Hand-over note after the visit. The customer is a specialist maker of training aircraft who sells through dealers. They need a six-rotor carrier drone with a dummy load under its belly, for schools that teach pilots to fly with bulky cargo. They expect to sell 120 a year.

**Load.** The dummy is an empty, inert canister with rounded ends, 100 to 130 mm across and 270 to 330 mm long. It stays on for good, so there is to be no release gear. It needs at least 25 mm of clear ground beneath it. Beyond the empty dummy, the aircraft is rated for 1.5 kg acting at the dummy's middle. With that on board, full thrust should be at least 1.8 times the weight.

**Flight.** Hover is rated at 750 W for 15 minutes on one charge, at 22.2 V nominal to suit the dealers' chargers. Mass with battery and empty dummy: 6.5 kg at most.

**Size.** It travels ready to fly in the schools' vans: 1.4 m across the propeller tips and 400 mm high at most.

**Use.** Students land hard. A level touchdown at 1 m/s with the rated load must leave nothing bent. It flies outdoors at 0 to 35 °C, off wet grass and through the odd light shower.

**Handling.** Instructors change the battery in the field without tools. They must also be able to cut all power by hand from outside, with the covers shut. Dealers replace motors and damaged arm ends with ordinary hand tools.

**Parts the dealers stock.** Motors have four M3 threads, paired at 25 and 19 mm. Propellers have a 4 mm pilot hole and two M3 holes 12 mm apart.

**Money.** Dealers would pay about €6,500. The customer wants parts and assembly below €3,800, and no more than €5,000 spent on tooling. Processes and suppliers are open.

---

**What the load and the landing ask for**

I plan for 5.9 kg with the empty dummy, so 7.4 kg or 73 N with the rated load. Each rotor then holds 12 N in hover and must reach 22 N for the thrust reserve.

The landing is the harder case. At 1 m/s, 7.4 kg brings 3.7 J, which the legs must absorb while the rotors still carry the weight. The legs chosen below push back with about 280 N each, so everything on board feels 4 × 280 / 7.4 = 151 m/s², or 15 g.

**Six discs inside 1.4 m**

Big, slow propellers save power. I take 16 x 7 inch on an 850 mm motor circle. Neighbouring motors stand 425 mm apart, which leaves 19 mm between tips, and the swept width is 1,256 mm. At equal efficiency, 15-inch propellers would need 722 × 16/15 = 770 W in loaded hover and miss the 750 W. Larger ones would save some, but they need more torque and longer arms.

With a thrust coefficient of about 0.068, one propeller gives 0.068 × 1.225 × 102.5² × 0.406⁴ = 24 N at 6,150 rpm. Neighbours turn opposite ways, so their torques cancel.

**Pack on top, load underneath**

The battery could hang under the hub, but its 75 mm height would push the dummy down and lengthen each leg by 86 mm. On top it leaves the belly free and can be lifted straight out.

Eighteen upright 21700 cells, six in series and three in parallel, fill a round cover well. They hold 22.2 × 12.6 = 280 Wh, and 15 minutes at 750 W takes 188 Wh of it. The dome over them turns 15° in a bayonet. Two sprung beads, each catching by 0.6 mm, click it shut. Since only the dome keeps the battery in, the beads alone are too little: an M3 thumb screw through its brim into the tub stops it from turning. It is done up afresh at each change of battery.

**Direct drive, and leads that run through the arm**

Loaded hover takes about 4,370 rpm and 0.22 N m; full thrust takes about 0.45 N m. A 400 rpm/V outrunner gives 0.024 N m per ampere, so 12.5 A covers 0.30 N m continuously and 19 A gives 0.45 N m briefly. No gearbox is needed. Two 684 bearings with centres 19 mm apart guide the 4 mm shaft, and a clip below the lower one carries the lift.

The motor's three leads run unbroken through the arm to a plug 11.6 mm wide. That settles the tube at 14 x 1 mm in 7075: a 12 mm tube with the same wall has a 10 mm bore and would stop the plug.

In the landing jolt, about 0.2 kg at the arm's end pulls down with 30 N. At the root clamp that is 30 × 331 / 124 = 80 MPa, against a yield near 500. Carbon tube would save about 100 g over six arms. At 5.9 kg the mass limit doesn't need it, and aluminium serves the price.

Each arm is two tubes joined by a clamped coupling at radius 202. One long tube would be lighter by the coupling's 20 g or so. With two, a damaged end comes off while the inner tube stays clamped in the hub. Key screws in closed holes stop both tubes from turning or pulling out.

**A hub that clamps its arms**

Two aluminium plates stand 20 mm apart. Slit blocks between them hold each arm at radii 50 and 90, and the bolts that close the hub also close the slits. The inner block reacts 30 × 335 / 40 = about 250 N.

The flight controller sits at the centre on four soft dampers. With its steel plate it weighs 67 g on 2.4 N/mm, so it rides at 30 Hz, well below the 65 Hz of the rotors in empty hover.

**Legs that spring, bridges that don't**

Each leg is an 8 mm solid bar of 7075 with about 162 mm free. At yield it stores σ²V/24E = 1.2 J, so four store 4.8 J against the 3.7 J needed. Tube with a 1.5 mm wall would store about 4.1 J, which is too close. At 280 N the bar sees 280 × sin 29° × 162 / 50 = about 440 MPa.

Sockets on the sheet carrier would put that bending into 2 mm metal. Instead, a milled bridge joins each right leg to its left one. It carries 280 × 110 mm = 31 N m, about 100 MPa at the spacer holes. Two ties join the bridges. The skid tube sees 280 × 48 / 43 = about 315 MPa if the load acts at the middle of a foam sleeve.

The nylon fittings grip the legs with an estimated 250 N each when new and 110 N after creep, to be tested. With that grip alone a skid could fall on someone, so an M3 cross screw pins each leg into its skid fitting. The rail's fittings are the same pieces and leave that hole empty.

**A dummy that cannot drop**

Four-inch PVC pipe, 114.3 mm across, falls inside the allowed range and needs no tooling. With printed ends it is 300 mm long. Two nylon saddles locate it with pegs, and steel bands are bolted round it with lock nuts. The carrier's front wall is 25 mm deep and clears the dummy's nose by 3.5 mm; at 28 mm only 0.5 mm would be left, which pipe tolerance and paint could use up.

The rated load sits outside, so that the dummy stays glued shut and empty. On each side the bands' lock nuts also hold a 2 mm aluminium plate on the saddles' ears. Under it hangs a 25 mm square steel bar, 153 mm long, on two M4 screws. The two bars weigh 2 × 0.75 = 1.5 kg and lie within 1 mm of the height of the dummy's middle. In the landing jolt each pulls with 0.75 × 151 = 113 N, half on each ear: 57 × 20.5 / 78 = 15 MPa at the ear's bolt hole, against about 45 for printed PA12. Nylon ears are springy, so the bars' shake in hover is to be tested. If it is strong, the ears must be thickened. The bars and their screws are load, not aircraft, so the model leaves them off.

**Power and signals**

At 20 A per motor the pack gives at most 120 A, so I choose a 135 A fuse and a 150 A anti-spark plug. That plug sits in the rear of the hull with its leads in an open loop, and pulling it cuts everything. Six speed controllers lie under the arms, on gap pads against an aluminium floor that spreads their heat. Each controller limits its current to 20 A. A shorted controller can't, and the pack's 135 A fuse would let its 16 AWG lead burn, so each branch has its own 25 A fuse on the distribution board.

The floor has drains, and the dome's louvres have hoods.

**Making 120 a year without moulds**

Moulds for the hull, tub and dome alone would exceed the tooling budget, so the covers are printed in PA12 powder. That also allows bayonet slots and hooded louvres without slides. Plates, floor and carrier are laser-cut, and folded where needed. Clamps, mounts and bridges are milled, mostly as profiles with drilled holes. Motors share one build; only the propellers differ by hand. The leg fittings are printed too, with reamed bores, because their grip depends on the fit.

**Building and mending**

Motors, arms, legs and the electronics floor are built as units. With the hub upside down, hull, floor and undercarriage drop onto four spacers and take four screws. Then come flight controller, clamps, upper plate and arms, followed by the dummy and the battery. Propellers go on last.

Hatches open the motor plugs. A motor comes off by four screws, and its leads draw out through the arm. The tub must come off to guide a new plug down through the lower plate.

**Check against the brief**

- Dummy 114 x 300 mm, fixed, no release: met.
- Ground clearance: met, 30 mm under the bands.
- Rated load of 1.5 kg: met by calculation. Structure and thrust are sized for it, and the plates on the saddles carry it as two steel bars, level with the dummy's middle. The bars' shake in hover is to be tested.
- Thrust 1.8 times the weight: 144 / 73 = 1.97 calculated, to be tested. That is 9% above the limit on an assumed thrust coefficient; if it falls short, the motors and their current limit must grow.
- 750 W for 15 minutes at 22.2 V: the voltage is met. Loaded hover needs about 614 W at the shafts, or 614 / 0.85 = 722 W at 85% efficiency, with the rated load on board. Fifteen minutes at 722 W takes 181 of the pack's 280 Wh, so the time holds on that estimate. The ideal for these discs is about 450 W; at a cautious 35% overall efficiency, hover would take 1,280 W and empty the pack in 13 minutes. As 722 W is only 4% inside the limit and rests on the assumed 85%, the power isn't shown yet, and hover is to be tested first. Above 750 W the aircraft needs larger propellers on longer arms. Above 0.8 × 280 / 0.25 = 896 W the pack must grow, since a fifth of its charge should be left for the landing and for cold days.
- Mass 6.5 kg: 5.9 kg by estimate, to be confirmed by weighing the first aircraft. If it is slightly over, carbon arms would take off about 100 g.
- Width and height: met, 1,256 and about 352 mm.
- Touchdown at 1 m/s: holds by calculation when level, to be tested. On one skid alone the legs would bend.
- Weather and temperature: to be tested.
- Battery change without tools, and power cut from outside: met.
- Repairs with hand tools, and the stocked motor and propeller patterns: met.
- Cost: not costed, so both limits stay open. Before release, quotes must be set against €3,800 for parts and assembly and €5,000 for tooling. Printed covers, aluminium in place of carbon, PVC pipe and shared pieces serve it.

design.py (build123d, millimetres) builds the pieces and their assembly, and ends with product, the parts list, where each made piece names the folder of its shop programs. Its other words: bodies: what moves as one, the first standing still; joins: how the copies of a body hold; joints: a tree, each at 0 in the pose drawn; cables: drawn only; order: each copy with the way it comes from, and how far; show: about six seconds of the product at work; yearly: how many are made in a year; spec: the ratings, loads, sizes and flows of such a product; turn: leaves its place by turning; drives: what moves each axis; tools: tool points with their payload; balances: it walks, flies, swims or balances. Part 1 of 3:

FILE: design.py
"""Six-rotor carrier drone with a bolted-on, inert dummy load. The nose points to -y."""

import functools
import math

from build123d import *


# ---------------------------------------------------------------- sizes
# Heights (_Z) are measured from the plane of the arms' axes.
ARM_HEIGHT = 230
MOTOR_RADIUS = 425
ARM_ANGLES = (300, 0, 60, 120, 180, 240)  # rotors 1 to 6; the odd ones turn anticlockwise
BLADE_ANGLES = (126, 143, 114, 120, 96, 61)

# Screws and inserts
M3, M3_CORE, M3_CLEAR = 3, 2.5, 3.4
M4, M4_CORE, M4_CLEAR = 4, 3.3, 4.5
M5, M5_CORE, M5_CLEAR = 5, 4.2, 5.5
M25, M25_CLEAR = 2.5, 2.7
M3_INSERT_HOLE, M3_INSERT_L, M4_INSERT_HOLE, M4_INSERT_L = 4, 4, 5.6, 8
LEAD_IN = 0.4

ARM_D, ARM_WALL = 14, 1
ARM_BORE, ARM_INSIDE = 14.05, ARM_D - 2 * ARM_WALL
ARM_ROOT, COUPLING_AT = 45, 202
KEY_HOLE, KEY_AT, KEY_REACH, KEY_LAND = 3.1, 9, 11.5, 7  # a screw stands in a closed hole near each tube end
COLLAR_D, COUPLING_L = 19, 42
RIDGE = 2  # the tubes' stop in the coupling
LUG_REACH, LUG_H = 14.5, 11
PINCH_Y, PINCH_SEAT_Z, PINCH_SEAT_W, PINCH_PITCH = 11, 4.5, 6.5, 24
SLIT = 1

# Root seats and clamps: slit blocks that drop over standoffs in the lower plate
SEAT_AT, CLAMP_AT = 50, 90
CLAMP_W, CLAMP_T, CLAMP_BOLT_PITCH, CLAMP_HOLE, CLAMP_STANDOFF_L = 28, 8, 21, 4.4, 8
SEAT_STOP, SEAT_BACK = SEAT_AT - ARM_ROOT, SEAT_AT - ARM_ROOT + 1

# Motor mount
CUP_D, CUP_BORE = 54, 50
CUP_BOTTOM_Z, CUP_FLOOR_Z, CUP_RIM_Z = -COLLAR_D / 2, -6, 7
SOCKET_ROOT, SOCKET_MOUTH, SOCKET_PINCH = 29, 47, 42  # inboard of the motor's axis
NECK_FILLET = 5.5
SLIT_SAW_D, SLIT_SAW_END = 20, (-36, 16.5)
LEAD_HOLE, CLIP_HOLE = 11.8, 11  # the motor's plug passes the first
LEAD_D, BUSH_D = 2.5, 12.2
CUP_VENT_D, CUP_VENT_AT = 6, 20.5
ARM_TIP = MOTOR_RADIUS - SOCKET_ROOT

# Motor
MOTOR_SCREWS = ((12.5, 0), (-12.5, 0), (0, 9.5), (0, -9.5))
BASE_Z, FLANGE_D, FLANGE_T, COLUMN_D, BASE_BORE = -6.5, 31.9, 5, 15, 8
BASE_PILOT = 32
BEARING_D, BEARING_W, SHAFT_D, BEARING_SEAT = 9, 4, 4, 8.99  # ball bearing 684
INNER_RING_D, OUTER_RING_BORE = 5.6, 6
STATOR_Z, STATOR_D, STATOR_T, STATOR_BORE, STATOR_SEAT = 8.5, 45, 8, 13, 12.96
SLOTS, YOKE_D, TOOTH_W, SHOE_W, SHOE_T = 24, 25, 1.6, 4.6, 1.2
COIL_W, COIL_OVERHANG, COIL_FROM, COIL_TO = 3.2, 2.3, 13, 21
BASE_TOP_Z = STATOR_Z + STATOR_T
POLES, MAGNET_W, AIR_GAP = 28, 4, 0.3
BELL_D, RING_BORE, RING_Z, RING_H = 52, 49, 8, 11
SPIGOT_D, BELL_UNDER_Z, BELL_ROOF_Z, BELL_RIM_Z, BELL_CONE_Z, PROP_SEAT_Z = 48.95, 17.3, 19.5, 21, 24, 25.5
BELL_HUB_D, BELL_ROOM_D, COLLAR_SEAT_D = 18, 46, 5.4
WINDOWS, WINDOW_FROM, WINDOW_TO, SPOKE_W, WINDOW_CORNER = 6, 10, 22, 4, 2.2
BELL_BORE, CLIP_SEAT_D, CLIP_SEAT_Z = 3.98, 7.5, 24.7  # the shaft is pressed in until its upper clip seats
SHIM_T = 0.5
CLIP_GROOVE_D, CLIP_D, CLIP_T, CLIP_GROOVE_W = 3.2, 7, 0.6, 0.65  # DIN 6799
SHAFT_FROM_Z, SHAFT_TO_Z = -9, 31

# Propeller 16 x 7 inch: 4 mm pilot and two M3 at 12 mm
PROP_HUB_L, PROP_HUB_W, PROP_HUB_T, PROP_SCREW_PITCH = 26, 17, 4, 12
PROP_PLATE_L, PROP_PLATE_W, PROP_PLATE_T, PROP_PLATE_BORE = 22, 14, 2, 4.3
BLADE = (  # radius, chord, thickness, angle, sweep, rise
    (10, 11, 3.2, 0, 0, 0), (20, 12, 3.2, 10, 0, 0), (36, 23.5, 3.2, 21, -2.7, 0), (55.5, 30, 3, 24, -4.3, 0.2), (85.5, 29, 2.6, 18, -3.7, 0.9),
    (122.5, 24.5, 2, 13, -2.7, 1.9), (160, 19, 1.5, 10, -1.6, 3.2), (188, 13, 1.1, 8.5, -1.1, 4.3), (203.2, 4.3, 0.65, 8, -1.1, 4.9))
AEROFOIL = ((0.5, 0), (0.42, 0.45), (0.15, 0.8), (-0.2, 0.55), (-0.5, 0), (-0.2, -0.05), (0.15, -0.2), (0.42, -0.25))

HUB_FACE, HUB_FLAT = 92, 98  # from the centre to a side and to the flat at an arm
HUB_GAP, LOWER_T, UPPER_T = 20, 2, 1.5
LOWER_Z, UPPER_Z = -HUB_GAP / 2 - LOWER_T, HUB_GAP / 2
DECK_Z = UPPER_Z + UPPER_T
WALL, PLAY = 2, 0.3
LOWER_INSET, EAVES = WALL + 0.5, 1
LEAD_DROP_AT, LEAD_GROMMET, CENTRE_GROMMET, GROMMET_WALL = 35, 12, 16, 1
ARM_GROMMET_BORE, ARM_HOLE = 13.8, 16
LIGHT_HOLE_D, LIGHT_HOLE_AT = 20, 65
DECK_WINDOW, GASKET_W, GASKET_T, GASKET_SQUEEZE = (76, 60), 4.5, 4, 1.3  # the tub and its foam gasket shut the window
POST_D, THREAD_DEPTH = 7, 9
POSTS = [(x, y) for x in (36, -36) for y in (21, -21)]
BRIDGE_AT, SPACER_X = (-53, 39), 62
SPACERS = [(x, y) for x in (SPACER_X, -SPACER_X) for y in BRIDGE_AT]
HEXAGON, SPACER_STEP_D, PILOT_D, PILOT_L, STUD_L, HEX_THREAD, HEX_DRILL = 10, 9, 6, 6, 12, 15, 18
FLOOR_Z, FLOOR_T, FLOOR_BEND = -50, 2, 2
SPACER_L = LOWER_Z - FLOOR_Z
TAB_W, TAB_L = 14, 20
DRAIN_D, DRAINS = 5, [(s * x, y) for x, y in ((12, -80), (14, 72)) for s in (-1, 1)]
WIRE_WINDOW, WIRE_WINDOW_X, WIRE_Z = 12.5, 13, -26
SWITCH_X, SWITCH_HOLE, USB_X, USB_THREAD, SOUND_HOLE = 22, 7.2, -21, 12, 3  # in the rear side, between the plates
BUZZER_D, BUZZER_L = 12, 8

# Hatches to the speed controllers' plugs
LEAD_SIDES, VENT_SIDES = (330, 210), (30, 150)
HATCH_OPENING, HATCH_CORNER, HATCH_Z, HATCH_LAP, HATCH_LIP = (62, 30), 4, -30, 3, 1.5
HATCH_SCREW_PITCH, HATCH_EAR_T = 23, 6
NOTCH_AT, NOTCH_W, NOTCH_Z = 24, 6, -40
VENT_L, VENT_W, VENT_PITCH, HOOD_REACH, HOOD_WALL = 20, 3.5, (34, 8), 5, 1.5

# Nose box
NOSE_W, NOSE_FRONT, NOSE_CORNER = 66, -126, 3
NOSE_CHIN_Z, NOSE_SEAM_Z, NOSE_TOP_Z = -70, -18, -2
LIP_H, LIP_Y, CHIN_DRAIN = 2, -104, 3
LID_SCREWS, BOSS_D, HEAD_ROOM, LID_SEAT = ((27.5, -120.5), (-27.5, -120.5)), 9, 6.2, 4
GNSS_D, GNSS_H, GNSS_Y, GNSS_SCREW_PITCH, GNSS_LEAD_HOLE = 30, 20, -109, 20, 13
RECEIVER, RECEIVER_Z = (32, 8, 18), -40

# Battery: 6S3P of 21700 cells
PACK_Y = 14
CELL_D, CELL_PITCH, CELL_L, HOLDER_T, PACK_FACE = 21, 21.6, 70, 2.5, 48.5
TUB_D, TUB_Z, TUB_BAND_D, TUB_TOP_Z = 116, DECK_Z + GASKET_T - GASKET_SQUEEZE, 120.6, 62
PAD = (60, 90, 4)
PACK_Z = TUB_Z + WALL + PAD[2]
PACK_H = CELL_L + 2 * HOLDER_T
RIB_SIDES, RIB_AT, RIB_TOP_Z = (30, 150, 270), 20, 45
INLETS, INLET = 12, (15, 8)
DOME_Z, DOME_D, DOME_BORE = 54, 126, 121.2
BRIM_H, DOME_SECTIONS = 10, 20
DOME = ((62, 60), (61, 77), (57.5, 95), (50, 109), (36, 118), (20, 121), (4, 122))  # radius, height
DOME_SHOULDER_Z, DOME_SHIFT = 95, 11  # above its shoulder the crown leans aft
DOME_PAD, DOME_PAD_SQUEEZE = (44, 30, 6), 2  # a foam ring that holds the pack down
LOUVRE_ANGLES, LOUVRE_SPAN, LOUVRE_ZS, LOUVRE_H = (60, 80, 100, 120), 16, (69, 78, 87), 4

# The dome's bayonet: three lugs, and two sprung tongues whose beads click into flutes
BAYONET_ANGLES, BAYONET_SPAN, BAYONET_TURN, BAYONET_R, BAYONET_H, BAYONET_PLAY = (45, 135, 270), 10, 15, 58.8, 3.5, 0.4
TONGUE_ANGLES, TONGUE_SPAN, TONGUE_TIP, BEAD_R, BEAD_CATCH = (0, 180), 24, 2.5, 2.5, 0.6
LEDGE_Z, BEAD_AT = DOME_Z - BAYONET_PLAY, DOME_BORE / 2 + BEAD_CATCH - BEAD_R

# The dome's lock: a thumb screw through its brim into the tub
LOCK_ANGLE, LOCK_Z, LOCK_SEAT, LOCK_BOSS_D = 330, 58, 64.5, 7
THUMB_D, THUMB_H, THUMB_L = 10, 6, 8  # its tip stays inside the tub's wall, clear of the pack
DOME_LOCK = Rot(0, 0, LOCK_ANGLE) * Pos(0, 0, LOCK_Z) * Rot(0, 90, 0)  # z points outward

# Main plug: two poles of 150 A and two signal pins, in the rear side
MAIN_ANGLE, MAIN_PITCH, MAIN_LEAD_D, MAIN_Z = 90, 14, 6.5, -24.5
MAIN_BODY, MAIN_FLANGE, MAIN_SCREW_PITCH, MAIN_SOCKET_L, MAIN_PLUG_L = (30, 16), (48, 20, 3), 40, 18, 26
MAIN_TAB_W, MAIN_TAB_Y, MAIN_TAB_TOP_Z = 52, 86, -13
MAIN_LEAD_Z, MAIN_NOTCH, MAIN_LOOP_Y = 44, 30, 145

# Flight controller and boards
CONTROLLER, CONTROLLER_SOCKET_X, CONTROLLER_ROWS = (38, 38, 12), 6, (3.3, 8.7)
DAMPER_PITCH, DAMPER_D, DAMPER_H, DAMPER_FOOT, DAMPER_NECK, DAMPER_WALL = (48, 24), 11, 8, 6, 4, 0.7
DAMPING_PLATE = (57, 38, 2)  # with it 67 g ride on 4 x 0.6 N/mm: 30 Hz, against 65 Hz of the rotors in hover
DAMPING_Z = -HUB_GAP / 2 + DAMPER_H
CONTROLLER_Z = DAMPING_Z + DAMPING_PLATE[2]
STANDOFF_D, STANDOFF_L, BOARD_T = 4.2, 5, 1.6
BOARD_Z = FLOOR_Z - FLOOR_T + STANDOFF_L
BOARD_TOP_Z = BOARD_Z + BOARD_T
ESC_AT, ESC_L, ESC_W, ESC_CORNER = 67, 50, 32, 2
ESC_SCREWS = ((-7.5, 12.5), (-7.5, -12.5), (21.5, 0))
PHASE_AT, PHASE_PITCH, SUPPLY_AT, SUPPLY_PITCH, SIGNAL_AT = (-21, 0), 3.5, (-18, 12), 5, (-20, -12)
MR30, MR30_CORNER, XT30, JST_GH, JST_GH6 = (5.2, 11.6), 2.5, (10.2, 5.2), (7, 4.2), (4.2, 10.8)
SOCKET_H, PLUG_H, SIGNAL_SOCKET_H, SIGNAL_PLUG_H, PLUG_GRIP = 8, 8, 4.2, 2.5, 0.04
GAP_PAD, GAP_PAD_AT = (14, 18, 3.5), -6
PDB_D, PDB_HOLE = 76, 3.2
PDB_SCREWS_AT, PDB_SCREW_ANGLES = 32, (60, 120, 240, 300)
BRANCH_AT, BRANCH_HOLE, MAIN_PAD_AT, MAIN_HOLE = (29.5, 34.5), 2, 28, 4.5
PHASE_PIN, SUPPLY_PIN = 1.9, 1.8
POWER_SOCKET_AT = (-24, 0)
FUSE, FUSE_AT = (10, 3, 3), 22  # one for each branch, inboard of its red lead

# Carrier
CARRIER_T, CARRIER_BEND = 2, 2
CARRIER_Z = FLOOR_Z - FLOOR_T - CARRIER_T
CARRIER_LEFT, CARRIER_RIGHT, CARRIER_HALF = -106, 113, 62  # the flat top, between its bends
FRONT_DROP, SIDE_DROP, CARRIER_CORNER = 25, 21, 4  # the front wall clears the dummy's nose
WING_ANGLE, WING_L, WING_TAIL_L, WING_TAIL, WING_KNEE = 70, 83, 74, 115, 30
MARKS, MARK_PITCH, MARK_X, MARK_DROP, MARK_L, MARK_W, MARK_ANGLE = 9, 17.5, 28, 14, 15, 8, 62
STUB_AT, STUB_D, STUB_L, SMA_D, SMA_HOLE = (34, -54), 6, 26, 6.35, 6.5
RADIO, RADIO_X, RADIO_SCREW_PITCH = (16, 36, 40), 107, 24
WHIP_Y, WHIP_D, WHIP_L = 13, 4.5, 40

GEAR_D, GEAR_WALL, GEAR_BORE, TEE_BORE = 8, 1.5, 8.05, 8.1  # both bores are reamed
LEG_LEAN, LEG_TURN = 29, 18
SKID_Z, RAIL_Z = -220, -128
SLEEVE_D, SLEEVE_BORE, SLEEVE_L = 20, 7, 80
SKID_CAP_D, SKID_CAP_L, SKID_CAP_SPIGOT = 18, 5, 8
LEG_TOP = (84.4, 3)  # where a strut's axis meets the top of its bridge
LEG_POST_W, LEG_POST_L, LEG_SEAT, LEG_BOLT_AT, LEG_FILLET, STRUT_LEAD_IN = 16, 28, 8, 14, 5.5, 0.8
PILOT_SEAT = (PILOT_D + PLAY, PILOT_L - FLOOR_T - CARRIER_T + 0.5)
BRIDGE_T, BRIDGE_H, BRIDGE_WINDOW, BRIDGE_WINDOW_X, TIE_X = 15, 14, (34, 8), 23, 50  # bridges and ties take the legs' bending
TEE_D, TEE_BACK, TEE_REACH, TEE_SEAT, TEE_WEB, TEE_SCREW_AT, TEE_EAR, TEE_SLIT = 13, 8, 17, 5.5, 8, 9.5, 4.2, 3  # the slit stays open under its screw
TEE_RELIEF_D, TEE_RELIEF_L = 8.4, 2.5  # the reamer's run-out over the branch's floor
SKID_SCREW_AT, SKID_SCREW_SEAT, SKID_BOSS_D = 12, 7, 7  # pins a strut: how far along the branch, and how far out its head sits
LEAN, TURN = math.radians(LEG_LEAN), math.radians(LEG_TURN)
TEE_ANGLE = math.degrees(math.acos(math.sin(LEAN) * math.sin(TURN)))
STRUT_L = (CARRIER_Z - SKID_Z) / math.cos(LEAN) - LEG_SEAT - TEE_SEAT
LEG_PITCH = BRIDGE_AT[1] - BRIDGE_AT[0]
RAIL_L, SKID_L, TIE_L = LEG_PITCH - 2 * TEE_SEAT, LEG_PITCH + 2 * (TEE_BACK + SLEEVE_L), LEG_PITCH - BRIDGE_T

# Dummy load: an empty shell of 4 inch PVC pipe, bolted on for good
DUMMY_D, DUMMY_WALL, DUMMY_Z, DUMMY_FROM, DUMMY_L = 114.3, 6, -140, -35, 150
NOSE_CAP_L, TAIL_CAP_L, CAP_WALL, CAP_SPIGOT, CAP_PLAY, CAP_KNUCKLE = 120, 30, 4, 15, 0.4, 20
SADDLE_AT, SADDLE_W, SADDLE_RING, SADDLE_TOP, SADDLE_SCREW_X = (-27, 22), 14, 6, 60, 20
SADDLE_WINDOW, EAR_X, EAR_REACH, EAR_T = (24, 14), 69, 75, 7
BAND_T, BAND_BEND, BAND_LEG = 1.2, 1.5, 2
LINER_T, LINER_SQUEEZE, LINER_ARC = 2, 0.6, 150
BAND_R = DUMMY_D / 2 + LINER_T - LINER_SQUEEZE
BAND_EAR_Z = BAND_LEG + BAND_BEND + BAND_T
HEAD_WINDOW = 9
PEG_D, PEG_L, PEG_HOLE = 5.7, 5, 6.5  # locate the tube under the bands
BALLAST_FROM, BALLAST_TO, BALLAST_T, BALLAST_X = 63, 96, 2, 89.5  # a plate on the saddles' ears; a 25 mm square bar hangs under its outer holes

BELOW = (Align.CENTER, Align.CENTER, Align.MAX)
ABOVE = (Align.CENTER, Align.CENTER, Align.MIN)


def polar(radius, angle):
    return radius * math.cos(math.radians(angle)), radius * math.sin(math.radians(angle))


def turned(points):
    """A closed (radius, height) profile, to be revolved about z."""
    with BuildSketch(Plane.XZ) as profile:
        Polygon(*points, align=None)
    return profile.sketch


# ---------------------------------------------------------------- arms
def arm_tube(length, key_holes):
    """key_holes: how far along the tube each lies, and the side that it faces."""
    with BuildPart() as tube:
        with BuildSketch(Plane.YZ):
            Circle(ARM_D / 2)
            Circle(ARM_INSIDE / 2, mode=Mode.SUBTRACT)
        extrude(amount=length)
        with Locations(*[Plane(origin=(x, 0, 0), z_dir=side) for x, side in key_holes]):
            Cylinder(KEY_HOLE / 2, ARM_D, align=ABOVE, mode=Mode.SUBTRACT)
    return tube.part


INNER_L, OUTER_L = COUPLING_AT - RIDGE / 2 - ARM_ROOT, ARM_TIP - COUPLING_AT - RIDGE / 2
INNER_KEYS = ((SEAT_STOP, (0, 0, 1)), (INNER_L - KEY_AT, (0, -1, 0)))
OUTER_KEYS = ((KEY_AT, (0, -1, 0)), (OUTER_L - KEY_AT, (0, -1, 0)))
COUPLING_KEYS, MOUNT_KEY = (-RIDGE / 2 - KEY_AT, RIDGE / 2 + KEY_AT), -SOCKET_ROOT - KEY_AT


def make_inner_arm():
    return arm_tube(INNER_L, INNER_KEYS)


def make_outer_arm():
    return arm_tube(OUTER_L, OUTER_KEYS)


def collar_section():
    """A ring with a lug on its +y side for the pinch screws, and a land on its -y side for the key screws."""
    r, lug, land = COLLAR_D / 2, (LUG_REACH, LUG_H / 2), (-KEY_REACH, KEY_LAND / 2)
    to_lug, to_land = (polar(r, math.degrees(math.atan2(y, x) + math.copysign(math.acos(r / math.hypot(x, y)), x))) for x, y in (lug, land))
    with BuildSketch() as section:
        with BuildLine():
            Polyline((LUG_REACH, 0), lug, to_lug)
            ThreePointArc(to_lug, (0, r), to_land)
            Polyline(to_land, land, (-KEY_REACH, 0))
            mirror(about=Plane.XZ)
        make_face()
        fillet(section.vertices().filter_by(lambda v: abs(v.X) > r and abs(v.Y) > 1), 1.5)
    return section.sketch


def key_plane(x):
    """The land under a key screw's head."""
    return Plane.XZ.offset(KEY_REACH) * Pos(x, 0)


def pinch_cuts(x):
    """The seat, clearance hole and thread of one pinch screw."""
    with BuildPart() as cuts:
        with BuildSketch(Plane.XY.offset(PINCH_SEAT_Z)):
            with Locations((x, PINCH_Y + PINCH_SEAT_W / 2)):
                SlotCenterToCenter(PINCH_SEAT_W, PINCH_SEAT_W, rotation=90)
        extrude(amount=COLLAR_D / 2)
        with Locations((x, PINCH_Y, 0)):
            Cylinder(M3_CLEAR / 2, COLLAR_D / 2, align=ABOVE)
            Cylinder(M3 / 2, COLLAR_D / 2, align=BELOW)
    return cuts.part


def make_arm_coupling():
    with BuildPart() as coupling:
        with BuildSketch(Plane.YZ):
            add(collar_section())
            Circle(ARM_INSIDE / 2, mode=Mode.SUBTRACT)
        extrude(amount=COUPLING_L / 2, both=True)
        with Locations(*[Plane(origin=(s * COUPLING_L / 2, 0, 0), z_dir=(s, 0, 0)) for s in (-1, 1)]):
            Hole(ARM_BORE / 2, (COUPLING_L - RIDGE) / 2)
        ends = coupling.faces().filter_by(Axis.X).sort_by(Axis.X)
        chamfer([e for f in (ends[0], ends[-1]) for e in f.edges()], LEAD_IN)
        for x in (-PINCH_PITCH / 2, PINCH_PITCH / 2):
            add(pinch_cuts(x), mode=Mode.SUBTRACT)
        Box(COUPLING_L, LUG_REACH, SLIT, align=(Align.CENTER, Align.MIN, Align.CENTER), mode=Mode.SUBTRACT)
        with Locations(*[key_plane(x) for x in COUPLING_KEYS]):
            Hole(M3 / 2, KEY_REACH)
    return coupling.part


def clamp_section():
    with BuildSketch() as section:
        RectangleRounded(CLAMP_W, HUB_GAP, 0.5)
    return section.sketch


def root_block(back, stop=None):
    """It reaches back from its bolts, and the arm goes in as far as the stop. The bolt on +y draws the slit shut."""
    mouth = Plane.YZ.offset(CLAMP_T / 2)
    with BuildPart() as block:
        with BuildSketch(mouth):
            add(clamp_section())
            Circle(ARM_INSIDE / 2, mode=Mode.SUBTRACT)
        extrude(amount=-CLAMP_T / 2 - back)
        with Locations(mouth):
            CounterSinkHole(ARM_BORE / 2, ARM_BORE / 2 + LEAD_IN, CLAMP_T / 2 + (stop or back), 90)
        with GridLocations(0, CLAMP_BOLT_PITCH, 1, 2):
            Hole(CLAMP_HOLE / 2)
        Box(2 * CLAMP_T, CLAMP_W, SLIT, align=(Align.CENTER, Align.MIN, Align.CENTER), mode=Mode.SUBTRACT)
        if stop:
            Cylinder(M3 / 2, HUB_GAP, align=ABOVE, mode=Mode.SUBTRACT)
    return block.part


def make_root_clamp():
    return root_block(CLAMP_T / 2)


def make_root_seat():
    return root_block(SEAT_BACK, SEAT_STOP)


def mount_outline():
    with BuildSketch() as outline:
        Circle(CUP_D / 2)
        with Locations((0, -KEY_REACH)):
            Rectangle(SOCKET_MOUTH, KEY_REACH + LUG_REACH, align=(Align.MAX, Align.MIN))
        fillet(outline.vertices().filter_by(lambda v: -SOCKET_ROOT < v.X < -CUP_D / 4), NECK_FILLET)
    return outline.sketch


def make_motor_mount():
    with BuildPart() as mount:
        with BuildSketch():
            add(mount_outline())
        extrude(amount=COLLAR_D / 2, both=True)
        with BuildSketch(Plane.XY.offset(CUP_RIM_Z)):
            with Locations((-CUP_D / 2, 0)):
                Rectangle(CUP_D + 1, CUP_D + 1, align=(Align.MIN, Align.CENTER))
        extrude(amount=COLLAR_D, mode=Mode.SUBTRACT)
        with BuildSketch(Plane.YZ.offset(-SOCKET_ROOT)):
            Rectangle(CUP_D, CUP_D)
            add(collar_section(), mode=Mode.SUBTRACT)
            Circle(ARM_BORE / 2)
        extrude(amount=-CUP_D, mode=Mode.SUBTRACT)
        chamfer(mount.faces().sort_by(Axis.X)[0].inner_wires()[0].edges(), LEAD_IN)
        with Locations((0, 0, CUP_FLOOR_Z)):
            Cylinder(CUP_BORE / 2, COLLAR_D, align=ABOVE, mode=Mode.SUBTRACT)
        with Locations((0, 0, BASE_Z)):
            Cylinder(BASE_PILOT / 2, COLLAR_D, align=ABOVE, mode=Mode.SUBTRACT)
        with BuildSketch(Plane.YZ):
            Circle(LEAD_HOLE / 2)
        extrude(amount=-SOCKET_MOUTH, mode=Mode.SUBTRACT)
        Hole(CLIP_HOLE / 2)
        with Locations(*MOTOR_SCREWS):
            Hole(M3_CLEAR / 2)
        with PolarLocations(CUP_VENT_AT, 4, 45):
            Hole(CUP_VENT_D / 2)
        add(pinch_cuts(-SOCKET_PINCH), mode=Mode.SUBTRACT)
        with BuildSketch():
            with Locations((SLIT_SAW_END[0] - SLIT_SAW_D / 2, SLIT_SAW_END[1])):
                SlotCenterToCenter(SLIT_SAW_D, SLIT_SAW_D)
        extrude(amount=SLIT / 2, both=True, mode=Mode.SUBTRACT)
        with Locations(key_plane(MOUNT_KEY)):
            Hole(M3 / 2, KEY_REACH)
    return mount.part


# ---------------------------------------------------------------- motor
def base_outside():
    """From the top face down to the foot."""
    c, top = LEAD_IN, BASE_Z + FLANGE_T
    return [(STATOR_SEAT / 2 - c, BASE_TOP_Z), (STATOR_SEAT / 2, BASE_TOP_Z - c), (STATOR_SEAT / 2, STATOR_Z), (COLUMN_D / 2, STATOR_Z), (COLUMN_D / 2, top),
            (FLANGE_D / 2 - c, top), (FLANGE_D / 2, top - c), (FLANGE_D / 2, BASE_Z + 0.2), (FLANGE_D / 2 - 0.2, BASE_Z)]


def make_motor_base():
    seat, c = BEARING_SEAT / 2, 0.3
    inside = [(seat + c, BASE_Z), (seat, BASE_Z + c), (seat, BASE_Z + BEARING_W), (BASE_BORE / 2, BASE_Z + BEARING_W),
              (BASE_BORE / 2, BASE_TOP_Z - BEARING_W), (seat, BASE_TOP_Z - BEARING_W), (seat, BASE_TOP_Z - c), (seat + c, BASE_TOP_Z)]
    with BuildPart() as base:
        revolve(turned(base_outside() + inside), Axis.Z)
        with Locations(*MOTOR_SCREWS):
            Hole(M3 / 2)
    return base.part


def bell_top():
    """From the propeller seat out to the rim."""
    hub = BELL_HUB_D / 2
    return [(hub - LEAD_IN, PROP_SEAT_Z), (hub, PROP_SEAT_Z - LEAD_IN), (hub, BELL_CONE_Z), (BELL_D / 2 - LEAD_IN, BELL_RIM_Z), (BELL_D / 2, BELL_RIM_Z - LEAD_IN)]


def bell_underside():
    """From the collar that bears on the upper bearing out to the rim."""
    return [(COLLAR_SEAT_D / 2, BASE_TOP_Z), (COLLAR_SEAT_D / 2, BELL_UNDER_Z), (SPIGOT_D / 2 - 0.3, BELL_UNDER_Z), (SPIGOT_D / 2, BELL_UNDER_Z + 0.3),
            (SPIGOT_D / 2, RING_Z + RING_H), (BELL_D / 2, RING_Z + RING_H)]


def bell_windows():
    with BuildSketch() as windows:
        Circle(WINDOW_TO)
        Circle(WINDOW_FROM, mode=Mode.SUBTRACT)
        with PolarLocations(0, WINDOWS):
            Rectangle(BELL_D, SPOKE_W, align=(Align.MIN, Align.CENTER), mode=Mode.SUBTRACT)
        fillet(windows.vertices(), WINDOW_CORNER)
    return windows.sketch


def make_bell():
    """Each rotor is balanced with putty inside its bell; the putty is left off"""
    bore = [(BELL_BORE / 2, BASE_TOP_Z), (BELL_BORE / 2, CLIP_SEAT_Z - 0.3), (BELL_BORE / 2 + 0.3, CLIP_SEAT_Z), (CLIP_SEAT_D / 2, CLIP_SEAT_Z), (CLIP_SEAT_D / 2, PROP_SEAT_Z)]
    with BuildPart() as bell:
        revolve(turned(bore + bell_top() + bell_underside()[::-1]), Axis.Z)
        with BuildSketch(Plane.XY.offset(BELL_ROOF_Z)):
            Circle(BELL_ROOM_D / 2)
            Circle(BELL_HUB_D / 2, mode=Mode.SUBTRACT)
        extrude(amount=-RING_H, mode=Mode.SUBTRACT)
        extrude(bell_windows(), amount=PROP_SEAT_Z, mode=Mode.SUBTRACT)
        with GridLocations(PROP_SCREW_PITCH, 0, 2, 1):
            Hole(M3 / 2, 2 * PROP_SEAT_Z)
    return bell.part


GROOVE_ZS = (BASE_Z - SHIM_T, CLIP_SEAT_Z + CLIP_T)  # the upper walls of the clips' grooves


def make_shaft():
    with BuildPart() as shaft:
        with Locations((0, 0, SHAFT_FROM_Z)):
            Cylinder(SHAFT_D / 2, SHAFT_TO_Z - SHAFT_FROM_Z, align=ABOVE)
        chamfer(shaft.edges().filter_by(GeomType.CIRCLE), 0.3)
        with BuildSketch(*[Plane.XY.offset(z) for z in GROOVE_ZS]):
            Circle(SHAFT_D)
            Circle(CLIP_GROOVE_D / 2, mode=Mode.SUBTRACT)
        extrude(amount=-CLIP_GROOVE_W, mode=Mode.SUBTRACT)
    return shaft.part


@functools.cache
def make_stator():
    with BuildPart() as stator:
        with BuildSketch(Plane.XY.offset(STATOR_Z)):
            Circle(YOKE_D / 2)
            with PolarLocations(0, SLOTS):
                Rectangle(STATOR_D / 2, TOOTH_W, align=(Align.MIN, Align.CENTER))
            with PolarLocations(STATOR_D / 2, SLOTS):
                Rectangle(2 * SHOE_T, SHOE_W)
            Circle(STATOR_D / 2, mode=Mode.INTERSECT)
            Circle(STATOR_BORE / 2, mode=Mode.SUBTRACT)
        extrude(amount=STATOR_T)
    return stator.part


def make_winding():
    with BuildPart() as coil:
        with BuildSketch(Plane.YZ.offset(COIL_FROM)):
            with Locations((0, STATOR_Z + STATOR_T / 2)):
                SlotOverall(STATOR_T + 2 * COIL_OVERHANG, COIL_W, rotation=90)
                Rectangle(TOOTH_W, STATOR_T, mode=Mode.SUBTRACT)
        extrude(amount=COIL_TO - COIL_FROM)
    with BuildPart() as winding:
        with BuildSketch(Plane.XY.offset(STATOR_Z - COIL_OVERHANG - 0.2)):  # the links from coil to coil
            Circle(COIL_FROM + 4)
            Circle(COIL_FROM + 1, mode=Mode.SUBTRACT)
        extrude(amount=1)
        with PolarLocations(0, SLOTS):
            add(coil.part)
    return winding.part


def make_magnet_ring():
    with BuildPart() as ring:
        with BuildSketch(Plane.XY.offset(RING_Z)):
            Circle(BELL_D / 2)
            Circle(RING_BORE / 2, mode=Mode.SUBTRACT)
        extrude(amount=RING_H)
        with BuildSketch(Plane.XY.offset(STATOR_Z)):
            with PolarLocations(STATOR_D / 2 + AIR_GAP, POLES):
                Rectangle(2, MAGNET_W, align=(Align.MIN, Align.CENTER))
        extrude(amount=STATOR_T)
    return ring.part


def propeller(hand):
    """hand: 1 turns anticlockwise seen from above, -1 clockwise."""
    with BuildPart() as blade:
        for radius, chord, thick, angle, sweep_back, rise in BLADE:
            with BuildSketch(Plane.YZ.offset(radius)):
                with BuildLine():
                    c, s = polar(1, angle)
                    section = [(u * chord, (v - 0.3) * thick) for u, v in AEROFOIL]
                    Spline([(hand * (u * c - v * s + sweep_back), u * s + v * c + rise + PROP_HUB_T / 2) for u, v in section], periodic=True)
                make_face()
        loft()
    with BuildPart() as prop:
        with BuildSketch():
            SlotOverall(PROP_HUB_L, PROP_HUB_W)
        extrude(amount=PROP_HUB_T)
        with PolarLocations(0, 2):
            add(blade.part)
        Hole(SHAFT_D / 2 + 0.02)
        with GridLocations(PROP_SCREW_PITCH, 0, 2, 1):
            Hole(M3_CLEAR / 2)
    return prop.part


def make_anticlockwise_propeller():
    return propeller(1)


def make_clockwise_propeller():
    return propeller(-1)


def make_propeller_plate():
    with BuildPart() as plate:
        with BuildSketch():
            SlotOverall(PROP_PLATE_L, PROP_PLATE_W)
            Circle(PROP_PLATE_BORE / 2, mode=Mode.SUBTRACT)
            with GridLocations(PROP_SCREW_PITCH, 0, 2, 1):
                Circle(M3_CLEAR / 2, mode=Mode.SUBTRACT)
        extrude(amount=PROP_PLATE_T)
    return plate.part


# ---------------------------------------------------------------- hub
def hub_outline(inset=0):
    with BuildSketch() as outline:
        RegularPolygon(HUB_FACE - inset, 6, major_radius=False)
        RegularPolygon(HUB_FLAT - inset, 6, major_radius=False, rotation=30, mode=Mode.INTERSECT)
        fillet(outline.vertices(), 6 - inset)
    return outline.sketch


def about_hub(points):
    """Each point of an arm's frame, on all six arms."""
    return [(Rot(0, 0, a) * Pos(x, y)).position for a in ARM_ANGLES for x, y in points]


CLAMP_BOLTS = about_hub([(x, y) for x in (SEAT_AT, CLAMP_AT) for y in (-CLAMP_BOLT_PITCH / 2, CLAMP_BOLT_PITCH / 2)])
ROOT_KEYS = about_hub([(SEAT_AT, 0)])
ESC_STANDOFFS = about_hub([(ESC_AT - x, -y) for x, y in ESC_SCREWS])
PDB_SCREWS = [polar(PDB_SCREWS_AT, a) for a in PDB_SCREW_ANGLES]
PDB_STANDOFFS = [polar(PDB_SCREWS_AT, MAIN_ANGLE + a) for a in PDB_SCREW_ANGLES]
SADDLE_SCREWS = [(x, y) for y in SADDLE_AT for x in (-SADDLE_SCREW_X, SADDLE_SCREW_X)]
BRIDGE_SCREWS = [(0, y) for y in BRIDGE_AT]
RADIO_SCREWS = [(RADIO_X, y) for y in (-RADIO_SCREW_PITCH / 2, RADIO_SCREW_PITCH / 2)]


def make_lower_plate():
    with BuildPart() as plate:
        with BuildSketch():
            add(hub_outline(LOWER_INSET))
            with Locations(*CLAMP_BOLTS):
                Circle(STANDOFF_D / 2, mode=Mode.SUBTRACT)
            with Locations(*SPACERS):
                Circle(M4 / 2, mode=Mode.SUBTRACT)
            with Locations(*POSTS):
                Circle(M3_CLEAR / 2, mode=Mode.SUBTRACT)
            Circle(CENTRE_GROMMET / 2 + GROMMET_WALL, mode=Mode.SUBTRACT)
            with PolarLocations(LEAD_DROP_AT, 6):
                Circle(LEAD_GROMMET / 2 + GROMMET_WALL, mode=Mode.SUBTRACT)
            with GridLocations(*DAMPER_PITCH, 2, 2):
                Circle(DAMPER_NECK / 2, mode=Mode.SUBTRACT)
            with PolarLocations(LIGHT_HOLE_AT, 2, 90):
                Circle(LIGHT_HOLE_D / 2, mode=Mode.SUBTRACT)
        extrude(amount=LOWER_T)
    return plate.part


def make_upper_plate():
    with BuildPart() as plate:
        with BuildSketch():
            add(hub_outline(-EAVES))
            with Locations(*CLAMP_BOLTS, *ROOT_KEYS, *POSTS):
                Circle(M3_CLEAR / 2, mode=Mode.SUBTRACT)
            SlotOverall(*DECK_WINDOW, rotation=90, mode=Mode.SUBTRACT)
        extrude(amount=UPPER_T)
    return plate.part


def make_deck_gasket():
    with BuildPart() as gasket:
        with BuildSketch():
            SlotOverall(*(size + 2 * GASKET_W for size in DECK_WINDOW), rotation=90)
            SlotOverall(*DECK_WINDOW, rotation=90, mode=Mode.SUBTRACT)
        extrude(amount=GASKET_T)
    return gasket.part


def make_damping_plate():
    with BuildPart() as plate:
        with BuildSketch():
            RectangleRounded(*DAMPING_PLATE[:2], 4)
            with GridLocations(*DAMPER_PITCH, 2, 2):
                Circle(DAMPER_NECK / 2, mode=Mode.SUBTRACT)
        extrude(amount=DAMPING_PLATE[2])
    return plate.part


def make_battery_post():
    with BuildPart() as post:
        Cylinder(POST_D / 2, HUB_GAP, align=ABOVE)
        chamfer(post.edges().filter_by(GeomType.CIRCLE), 0.3)
        Cylinder(M3_CORE / 2, HUB_GAP, align=ABOVE, mode=Mode.SUBTRACT)
        with Locations(Plane.XY.offset(HUB_GAP), Plane(origin=(0, 0, 0), z_dir=(0, 0, -1))):
            Hole(M3 / 2, THREAD_DEPTH)
    return post.part


def spacer_nose():
    """From the pilot's tip up to the hexagon."""
    pilot, step = PILOT_D / 2, SPACER_STEP_D / 2
    return [(pilot - LEAD_IN, -PILOT_L), (pilot, LEAD_IN - PILOT_L), (pilot, 0), (step, 0), (step, WALL)]


def make_hub_spacer():
    """Its step passes the hull's tab and bears on the floor; its pilot locates floor, carrier and landing gear."""
    with BuildPart() as spacer:
        with BuildSketch(Plane.XY.offset(WALL)):
            RegularPolygon(HEXAGON / 2, 6, major_radius=False)
        extrude(amount=SPACER_L - WALL)
        revolve(turned([(0, -PILOT_L), *spacer_nose(), (0, WALL)]), Axis.Z)
        with Locations(Plane.XY.offset(SPACER_L), Plane(origin=(0, 0, -PILOT_L), z_dir=(0, 0, -1))):
            Hole(M4_CORE / 2, HEX_DRILL)
            Hole(M4 / 2, HEX_THREAD)
    return spacer.part


TAB_ROOT_Y, TAB_ROOT_Z = MAIN_TAB_Y - FLOOR_BEND, FLOOR_Z + FLOOR_BEND  # the axis of the floor's bend


def floor_plan():
    with BuildSketch() as plan:
        add(hub_outline())
        with Locations((0, TAB_ROOT_Y)):
            Rectangle(MAIN_TAB_W + 2 * FLOOR_T, HUB_FACE, align=(Align.CENTER, Align.MIN), mode=Mode.SUBTRACT)
        with Locations(*SPACERS):
            Circle((PILOT_D + PLAY) / 2, mode=Mode.SUBTRACT)
        with Locations(*ESC_STANDOFFS, *PDB_STANDOFFS):
            Circle(STANDOFF_D / 2, mode=Mode.SUBTRACT)
        with Locations(*SADDLE_SCREWS, *BRIDGE_SCREWS):
            Circle(HEAD_WINDOW / 2, mode=Mode.SUBTRACT)
        with Locations(*DRAINS):
            Circle(DRAIN_D / 2, mode=Mode.SUBTRACT)
    return plan.sketch


def floor_tab():
    """The upright that carries the main socket, from where its bend ends."""
    with BuildSketch() as tab:
        Rectangle(MAIN_TAB_W, MAIN_TAB_TOP_Z - TAB_ROOT_Z, align=(Align.CENTER, Align.MIN))
        fillet(tab.vertices().group_by(Axis.Y)[-1], 3)
        with Locations((0, MAIN_Z - TAB_ROOT_Z)):
            RectangleRounded(*(size + PLAY for size in MAIN_BODY), 2, mode=Mode.SUBTRACT)
            with GridLocations(MAIN_SCREW_PITCH, 0, 2, 1):
                Circle(M3_CLEAR / 2, mode=Mode.SUBTRACT)
    return tab.sketch


def make_bay_floor():
    bend_z = FLOOR_T + FLOOR_BEND
    with BuildPart() as floor:
        extrude(floor_plan(), amount=FLOOR_T)
        with BuildSketch(Plane.XZ.offset(-TAB_ROOT_Y)):
            Rectangle(MAIN_TAB_W, FLOOR_T, align=(Align.CENTER, Align.MIN))
        revolve(axis=Axis((0, TAB_ROOT_Y, bend_z), (1, 0, 0)), revolution_arc=90)
        with BuildSketch(Plane.XZ.offset(-MAIN_TAB_Y) * Pos(0, bend_z)):
            add(floor_tab())
        extrude(amount=-FLOOR_T)
    return floor.part


def hull_side(angle):
    """The outside of the hull's side that faces this way: x along it, y up."""
    return Plane(origin=polar(HUB_FACE, angle), x_dir=polar(1, angle + 90), z_dir=polar(1, angle))


def hull_flat(angle):
    """The outside of the hull's flat at this arm."""
    return hull_side(angle).offset(HUB_FLAT - HUB_FACE)


def hatch_plane(angle):
    return hull_side(angle) * Pos(0, HATCH_Z)


def hatch_outline(more=0):
    with BuildSketch() as outline:
        RectangleRounded(*(size + 2 * more for size in HATCH_OPENING), HATCH_CORNER + more)
    return outline.sketch


def nose_plan(inset=0):
    with BuildSketch() as plan:
        with Locations((0, -HUB_FACE - PLAY)):
            Rectangle(NOSE_W - 2 * inset, -NOSE_FRONT - HUB_FACE - PLAY - inset, align=(Align.CENTER, Align.MAX))
        fillet(plan.vertices().group_by(Axis.Y)[0], max(NOSE_CORNER - inset, 0.5))
    return plan.sketch


def nose_block(inset):
    """The nose below its seam; its underside climbs aft to the floor."""
    with BuildPart() as block:
        with BuildSketch(Plane.XY.offset(NOSE_SEAM_Z)):
            add(nose_plan(inset))
        extrude(amount=NOSE_CHIN_Z - NOSE_SEAM_Z)
        with BuildSketch(Plane.YZ):
            Polygon((NOSE_FRONT, NOSE_CHIN_Z + 1.2 * inset), (NOSE_FRONT, NOSE_CHIN_Z - 1), (-HUB_FACE, NOSE_CHIN_Z - 1), (-HUB_FACE, FLOOR_Z - FLOOR_T + 1.2 * inset), align=None)
        extrude(amount=NOSE_W, both=True, mode=Mode.SUBTRACT)
    return block.part


def make_hull():
    with BuildPart() as hull:
        with BuildSketch(Plane.XY.offset(FLOOR_Z)):
            add(hub_outline())
            add(hub_outline(WALL), mode=Mode.SUBTRACT)
        extrude(amount=UPPER_Z - FLOOR_Z)
        with BuildSketch(Plane.XY.offset(FLOOR_Z)):  # tabs under the spacers
            for x, y in SPACERS:
                with Locations(Pos(x, y) * Rot(0, 0, math.degrees(math.atan2(y, x))) * Pos(TAB_L / 2, 0)):
                    SlotCenterToCenter(TAB_L, TAB_W)
            add(hub_outline(WALL / 2), mode=Mode.INTERSECT)
            with Locations(*SPACERS):
                Circle((SPACER_STEP_D + PLAY) / 2, mode=Mode.SUBTRACT)
        extrude(amount=WALL)
        add(nose_block(0))
        with Locations((0, -HUB_FACE, FLOOR_Z)):
            Box(NOSE_W, WALL, NOSE_SEAM_Z - FLOOR_Z, align=ABOVE)
        add(nose_block(WALL), mode=Mode.SUBTRACT)
        with Locations(*[(x, y, NOSE_SEAM_Z) for x, y in LID_SCREWS]):
            Cylinder(BOSS_D / 2, 2 * M3_INSERT_L + WALL, align=BELOW)
            Cylinder(M3_INSERT_HOLE / 2, 2 * M3_INSERT_L - WALL, align=BELOW, mode=Mode.SUBTRACT)
        with Locations((0, NOSE_FRONT + WALL + CHIN_DRAIN / 2, NOSE_CHIN_Z)):
            Cylinder(CHIN_DRAIN / 2, 4 * WALL, align=ABOVE, mode=Mode.SUBTRACT)
        with BuildSketch(*[hull_flat(angle) for angle in ARM_ANGLES]):
            Circle(ARM_HOLE / 2)
        with BuildSketch(hull_side(270)):
            with Locations((-WIRE_WINDOW_X, WIRE_Z), (WIRE_WINDOW_X, WIRE_Z)):
                Circle(WIRE_WINDOW / 2)
        with BuildSketch(hull_side(MAIN_ANGLE)):
            Circle(SOUND_HOLE / 2)
            with Locations((-SWITCH_X, 0)):
                Circle(SWITCH_HOLE / 2)
            with Locations((-USB_X, 0)):
                Circle((USB_THREAD + PLAY) / 2)
            with Locations((0, MAIN_Z)):
                RectangleRounded(*(size + 4 * PLAY for size in MAIN_BODY), 2)
        hatches = [hatch_plane(angle) for angle in LEAD_SIDES + VENT_SIDES]
        with BuildSketch(*hatches):
            add(hatch_outline())
        extrude(amount=WALL + 0.5, both=True, mode=Mode.SUBTRACT)
        with BuildSketch(*hatches):  # ears for the hatches' inserts
            with PolarLocations(HATCH_SCREW_PITCH / 2, 2, 90):
                Circle(BOSS_D / 2)
                Rectangle(BOSS_D / 2 + 1, BOSS_D, align=(Align.MIN, Align.CENTER))
                Circle(M3_INSERT_HOLE / 2, mode=Mode.SUBTRACT)
        extrude(amount=-HATCH_EAR_T)
    return hull.part


def hatch():
    """A panel that laps over its opening, with a lip inside each end."""
    with BuildPart() as panel:
        extrude(hatch_outline(HATCH_LAP), amount=WALL)
        chamfer(panel.faces().sort_by(Axis.Z)[-1].edges(), 0.8)
        with BuildSketch():
            add(hatch_outline(-PLAY))
            add(hatch_outline(-PLAY - HATCH_LIP), mode=Mode.SUBTRACT)
            Rectangle(BOSS_D + 2 * WALL, 2 * HATCH_OPENING[1], mode=Mode.SUBTRACT)
        extrude(amount=-HATCH_LIP)
        with GridLocations(0, HATCH_SCREW_PITCH, 1, 2):
            Hole(M3_CLEAR / 2)
    return panel.part


def make_lead_hatch():
    with BuildPart() as panel:
        add(hatch())
        with BuildSketch():
            with Locations((NOTCH_AT, NOTCH_Z - HATCH_Z - HATCH_LAP * 2)):
                SlotCenterToCenter(HATCH_LAP * 4, NOTCH_W, rotation=90)
        extrude(amount=WALL, both=True, mode=Mode.SUBTRACT)
    return panel.part


def make_vent_hatch():
    """Its louvres open downward."""
    low, top = -VENT_W / 2, VENT_W / 2
    with BuildPart() as hood:
        with BuildSketch(Plane.YZ):
            Polygon((low, WALL), (top + 2 * HOOD_WALL, WALL), (low, WALL + HOOD_REACH), align=None)
        extrude(amount=VENT_L / 2 + HOOD_WALL, both=True)
    with BuildPart() as way:
        with BuildSketch(Plane.YZ):
            Polygon((low, 0), (top, 0), (top, WALL + 0.5), (low, WALL + HOOD_REACH - 1.25 * HOOD_WALL), align=None)
        extrude(amount=VENT_L / 2, both=True)
    with BuildPart() as panel:
        add(hatch())
        with GridLocations(*VENT_PITCH, 2, 3):
            add(hood.part)
            add(way.part, mode=Mode.SUBTRACT)
    return panel.part


def make_nose_lid():
    with BuildPart() as lid:
        with BuildSketch(Plane.XY.offset(NOSE_SEAM_Z)):
            add(nose_plan())
        extrude(amount=NOSE_TOP_Z - NOSE_SEAM_Z)
        chamfer(lid.faces().sort_by(Axis.Z)[-1].edges(), 0.8)
        with BuildSketch(Plane.XY.offset(NOSE_SEAM_Z)):
            add(nose_plan(WALL))
        extrude(amount=NOSE_TOP_Z - NOSE_SEAM_Z - WALL, mode=Mode.SUBTRACT)
        for side, inward in ((-1, Align.MIN), (1, Align.MAX)):  # lips that locate it
            with Locations((side * (NOSE_W / 2 - WALL - PLAY), LIP_Y, NOSE_SEAM_Z)):
                Box(WALL, BOSS_D, 2 * LIP_H, align=(inward, Align.CENTER, Align.CENTER))
                Box(2 * WALL, BOSS_D, NOSE_TOP_Z - NOSE_SEAM_Z - 1, align=ABOVE)
        with Locations(*[(x, y, NOSE_SEAM_Z) for x, y in LID_SCREWS]):
            Cylinder(BOSS_D / 2, NOSE_TOP_Z - NOSE_SEAM_Z - 1, align=ABOVE)
        with Locations(*[(x, y, NOSE_TOP_Z) for x, y in LID_SCREWS]):
            CounterBoreHole(M3_CLEAR / 2, HEAD_ROOM / 2, NOSE_TOP_Z - NOSE_SEAM_Z - LID_SEAT)
        with Locations((0, GNSS_Y, NOSE_TOP_Z)):
            Hole(GNSS_LEAD_HOLE / 2)
            with GridLocations(GNSS_SCREW_PITCH, 0, 2, 1):
                Hole(M3_CLEAR / 2)
    return lid.part


# ---------------------------------------------------------------- battery and its covers
def sector(section, angle, span):
    """A (radius, height) section, swept about z through span degrees, with its middle at angle."""
    with BuildPart() as part:
        with BuildSketch(Plane.XZ.rotated((0, 0, angle - span / 2))):
            Polygon(*section, align=None)
        revolve(axis=Axis.Z, revolution_arc=span)
    return part.part


def between(inner, outer, low, high):
    return [(inner, low), (outer, low), (outer, high), (inner, high)]

def make_battery_tub():
    r, band, ledge, floor = TUB_D / 2, TUB_BAND_D / 2, DOME_D / 2, TUB_Z + WALL
    posts, groove = [(x, y - PACK_Y, DECK_Z) for x, y in POSTS], BAYONET_R - BAYONET_PLAY
    with BuildPart() as rib:  # a pair of them stands before a side of the pack
        with BuildSketch(Plane.XZ):
            face, back = PACK_FACE + BAYONET_PLAY, math.sqrt((r - WALL / 2) ** 2 - RIB_AT ** 2)
            Polygon((face, floor), (back, floor), (back, RIB_TOP_Z), (face, RIB_TOP_Z - 10), align=None)
        extrude(amount=WALL / 2, both=True)
    with BuildPart() as tub:
        revolve(turned([(0, TUB_Z), (r - 1, TUB_Z), (r, TUB_Z + 1), (r, LEDGE_Z - 5), (ledge, LEDGE_Z - 1.5), (ledge, LEDGE_Z), (band, LEDGE_Z), (band, TUB_TOP_Z - 0.8),
                        (band - 0.8, TUB_TOP_Z), (r - WALL, TUB_TOP_Z), (r - WALL, floor), (0, floor)]), Axis.Z)
        with Locations(*posts):
            Cylinder(POST_D / 2, TUB_Z - DECK_Z + 1, align=ABOVE)
            Hole(M3_CLEAR / 2)
        with BuildSketch(*[Plane.YZ.rotated((0, 0, k * 360 / INLETS)).offset(r) for k in range(INLETS)]):  # air comes in and water runs out
            with Locations((0, floor + INLET[1] / 2)):
                RectangleRounded(*INLET, 2)
        extrude(amount=-WALL - 1, mode=Mode.SUBTRACT)
        with Locations(*[Rot(0, 0, angle) * Pos(0, s * RIB_AT) for angle in RIB_SIDES for s in (-1, 1)]):
            add(rib.part)
        with BuildSketch(Plane.YZ.rotated((0, 0, MAIN_ANGLE))):  # way out for the main leads
            with Locations((0, MAIN_LEAD_Z - MAIN_LEAD_D)):
                RectangleRounded(MAIN_NOTCH, TUB_TOP_Z, 4, align=(Align.CENTER, Align.MIN))
        extrude(amount=TUB_D, mode=Mode.SUBTRACT)
        for angle in BAYONET_ANGLES:
            add(sector(between(groove, ledge, LEDGE_Z, DOME_Z + BAYONET_H), angle + BAYONET_TURN / 2, BAYONET_SPAN + BAYONET_TURN + 1), mode=Mode.SUBTRACT)
            add(sector(between(groove, ledge, LEDGE_Z, TUB_TOP_Z), angle + BAYONET_TURN + 0.5, BAYONET_SPAN + 3), mode=Mode.SUBTRACT)
        for angle in TONGUE_ANGLES:
            add(sector(between(r - 2 * WALL, ledge, LEDGE_Z, LEDGE_Z + SLIT), angle - TONGUE_TIP + TONGUE_SPAN / 2, TONGUE_SPAN), mode=Mode.SUBTRACT)
            add(sector(between(r - 2 * WALL, ledge, LEDGE_Z, TUB_TOP_Z), angle - TONGUE_TIP - 0.5, 1), mode=Mode.SUBTRACT)
            with Locations((*polar(BEAD_AT, angle), LEDGE_Z + SLIT)):
                Cylinder(BEAD_R, TUB_TOP_Z - LEDGE_Z - 2 * SLIT, align=ABOVE)
        with Locations(DOME_LOCK * Pos(0, 0, r - 2 * WALL)):  # for the thumb screw's insert
            Cylinder(M3_INSERT_HOLE / 2, 4 * WALL, align=ABOVE, mode=Mode.SUBTRACT)
    return tub.part


def dome_body(inset):
    with BuildLine() as profile:
        Spline(*DOME)
    with BuildPart() as body:
        for k in range(DOME_SECTIONS):
            at, way = profile.line @ (k / (DOME_SECTIONS - 1)), profile.line % (k / (DOME_SECTIONS - 1))
            aft = DOME_SHIFT * (max(at.Y - DOME_SHOULDER_Z, 0) / (DOME[-1][1] - DOME_SHOULDER_Z)) ** 2
            with BuildSketch(Plane.XY.offset(at.Y + inset * way.X - (inset / 2 if k == 0 else 0))):
                with Locations((0, aft)):
                    Circle(at.X - inset * way.Y)
        loft()
    return body.part


def dome_radius(height):
    with BuildLine() as profile:
        Spline(*DOME)
    return profile.line.edge().find_intersection_points(Axis((0, height, 0), (1, 0, 0)))[0].X


def make_dome():
    pad_seat = PACK_Z + PACK_H + DOME_PAD[2] - DOME_PAD_SQUEEZE
    outer, inner = DOME_PAD[0] / 2, DOME_PAD[1] / 2
    with BuildPart() as room:
        add(dome_body(WALL))
        revolve(turned([(inner, pad_seat), (outer, pad_seat), (outer, DOME[-1][1]), (outer - WALL, DOME[-1][1]), (outer - WALL, pad_seat + WALL), (inner, pad_seat + WALL)]),
                Axis.Z, mode=Mode.SUBTRACT)  # the boss that carries the pad
    with BuildPart() as dome:
        with Locations((0, 0, DOME_Z)):
            Cylinder(DOME_D / 2, BRIM_H, align=ABOVE)
        chamfer(dome.faces().sort_by(Axis.Z)[-1].edges(), 0.7)
        add(dome_body(0))
        add(room.part, mode=Mode.SUBTRACT)
        with Locations((0, 0, DOME_Z)):
            Cylinder(DOME_BORE / 2, TUB_TOP_Z - DOME_Z + 0.5, align=ABOVE, mode=Mode.SUBTRACT)
        with Locations(*[(*polar(BEAD_AT, angle - turn), DOME_Z) for angle in TONGUE_ANGLES for turn in (0, BAYONET_TURN)]):  # flutes: locked and open
            Cylinder(BEAD_R + PLAY, TUB_TOP_Z - DOME_Z, align=ABOVE, mode=Mode.SUBTRACT)
        for angle in BAYONET_ANGLES:
            add(sector(between(BAYONET_R, DOME_D / 2 - 1, DOME_Z, DOME_Z + BAYONET_H), angle, BAYONET_SPAN))
        with Locations(DOME_LOCK * Pos(0, 0, DOME_D / 2 - 1.5)):  # the thumb screw's boss
            Cylinder(LOCK_BOSS_D / 2, LOCK_SEAT - DOME_D / 2 + 1.5, align=ABOVE)
        with Locations(DOME_LOCK * Pos(0, 0, TUB_D / 2)):
            Cylinder(M3_CLEAR / 2, 4 * WALL, align=ABOVE, mode=Mode.SUBTRACT)
        for z in LOUVRE_ZS:  # the pack's warm air leaves aft, under hoods
            top = z + LOUVRE_H
            r = dome_radius(top)
            hood = [(r - 1, top + 0.5), (r + HOOD_REACH - HOOD_WALL, z + 1), (r + HOOD_REACH - 0.5, z + 2.2), (r - 1, top + 2.4)]
            add(sector(hood, MAIN_ANGLE, LOUVRE_ANGLES[-1] - LOUVRE_ANGLES[0] + LOUVRE_SPAN + 4))
            for angle in LOUVRE_ANGLES:
                add(sector([(r - 2 * WALL, z), (r + WALL, z), (r + WALL, z + 1.5), (r - 1, top), (r - 2 * WALL, top)], angle, LOUVRE_SPAN), mode=Mode.SUBTRACT)
    return dome.part


def make_dome_pad():
    return ring(*DOME_PAD)


def make_battery_pad():
    with BuildPart() as pad:
        with BuildSketch():
            RectangleRounded(*PAD[:2], 6)
        extrude(amount=PAD[2])
    return pad.part


def make_battery():
    with BuildPart() as pack:
        with BuildSketch(Plane.XY, Plane.XY.offset(HOLDER_T + CELL_L)) as holders:
            RegularPolygon(PACK_FACE, 6, major_radius=False)
            fillet(holders.vertices(), CELL_D / 2 + 0.5)
        extrude(amount=HOLDER_T)
        with BuildSketch(Plane.XY.offset(HOLDER_T)):
            for radius, first in ((CELL_PITCH, 0), (2 * CELL_PITCH, 0), (math.sqrt(3) * CELL_PITCH, 30)):
                with PolarLocations(radius, 6, first):
                    Circle(CELL_D / 2)
        extrude(amount=CELL_L)
    return pack.part


# ---------------------------------------------------------------- carrier and landing gear
def carrier_top():
    with BuildSketch() as top:
        with Locations((CARRIER_LEFT, 0)):
            Rectangle(CARRIER_RIGHT - CARRIER_LEFT, 2 * CARRIER_HALF, align=(Align.MIN, Align.CENTER))
        with Locations(*SPACERS):
            Circle((PILOT_D + PLAY) / 2, mode=Mode.SUBTRACT)
        with Locations(*RADIO_SCREWS):
            Circle(M3_CLEAR / 2, mode=Mode.SUBTRACT)
        with Locations(*SADDLE_SCREWS, *BRIDGE_SCREWS):
            Circle(M4_CLEAR / 2, mode=Mode.SUBTRACT)
    return top.sketch


def carrier_flanges():
    """Each flange: the way it faces, its bend's distance from the centre, its bend angle, and its outline (x away from the bend, y along it)."""
    left, right, half = CARRIER_LEFT + CARRIER_T, CARRIER_RIGHT - CARRIER_T, CARRIER_HALF - CARRIER_T

    def plain(drop, start, end):
        with BuildSketch() as wall:
            with Locations((0, start)):
                Rectangle(drop, end - start, align=Align.MIN)
            fillet(wall.vertices().group_by(Axis.X)[-1], CARRIER_CORNER)
        return wall.sketch

    with BuildSketch() as front:
        add(plain(FRONT_DROP, left, right))
        with Locations((MARK_DROP, MARK_X)):
            with GridLocations(0, MARK_PITCH, 1, MARKS):
                SlotOverall(MARK_L, MARK_W, rotation=90 - MARK_ANGLE, mode=Mode.SUBTRACT)
    with BuildSketch() as wing:
        Polygon((0, half), (0, -half), (WING_KNEE, -half), (WING_TAIL_L - WING_KNEE / 2, -WING_TAIL), (WING_TAIL_L, -WING_TAIL), (WING_L, half + 2 * CARRIER_T), (WING_KNEE, half), align=None)
        fillet(wing.vertices().filter_by(lambda v: v.X > 1), CARRIER_CORNER)
        with Locations((STUB_AT[0], -STUB_AT[1])):
            Circle(SMA_HOLE / 2, mode=Mode.SUBTRACT)
    return [(270, CARRIER_HALF, 90, front.sketch), (90, CARRIER_HALF, 90, plain(SIDE_DROP, -right, -left)),
            (0, CARRIER_RIGHT, 90, plain(SIDE_DROP, -half, half)), (180, -CARRIER_LEFT, WING_ANGLE, wing.sketch)]


def flange_place(facing, distance, angle):
    """The inner face of a flange, from where its bend ends."""
    return Rot(0, 0, facing) * Pos(distance, 0, -CARRIER_BEND) * Rot(0, angle, 0) * Pos(0, 0, CARRIER_BEND)


def make_carrier():
    with BuildPart() as carrier:
        extrude(carrier_top(), amount=CARRIER_T)
        for facing, distance, angle, outline in carrier_flanges():
            root = outline.edges().sort_by(Axis.X)[0]
            edge = Rot(0, 0, facing) * Pos(distance, root.center().Y, 0)
            with BuildSketch(Plane(edge * Rot(0, 90, 0))) as section:
                Rectangle(CARRIER_T, root.length, align=(Align.MAX, Align.CENTER))
            revolve(axis=Axis((edge * Pos(0, 0, -CARRIER_BEND)).position, polar(1, facing + 90)), revolution_arc=angle)
            with BuildSketch(Plane(flange_place(facing, distance, angle))):
                add(outline)
            extrude(amount=CARRIER_T)
    return carrier.part
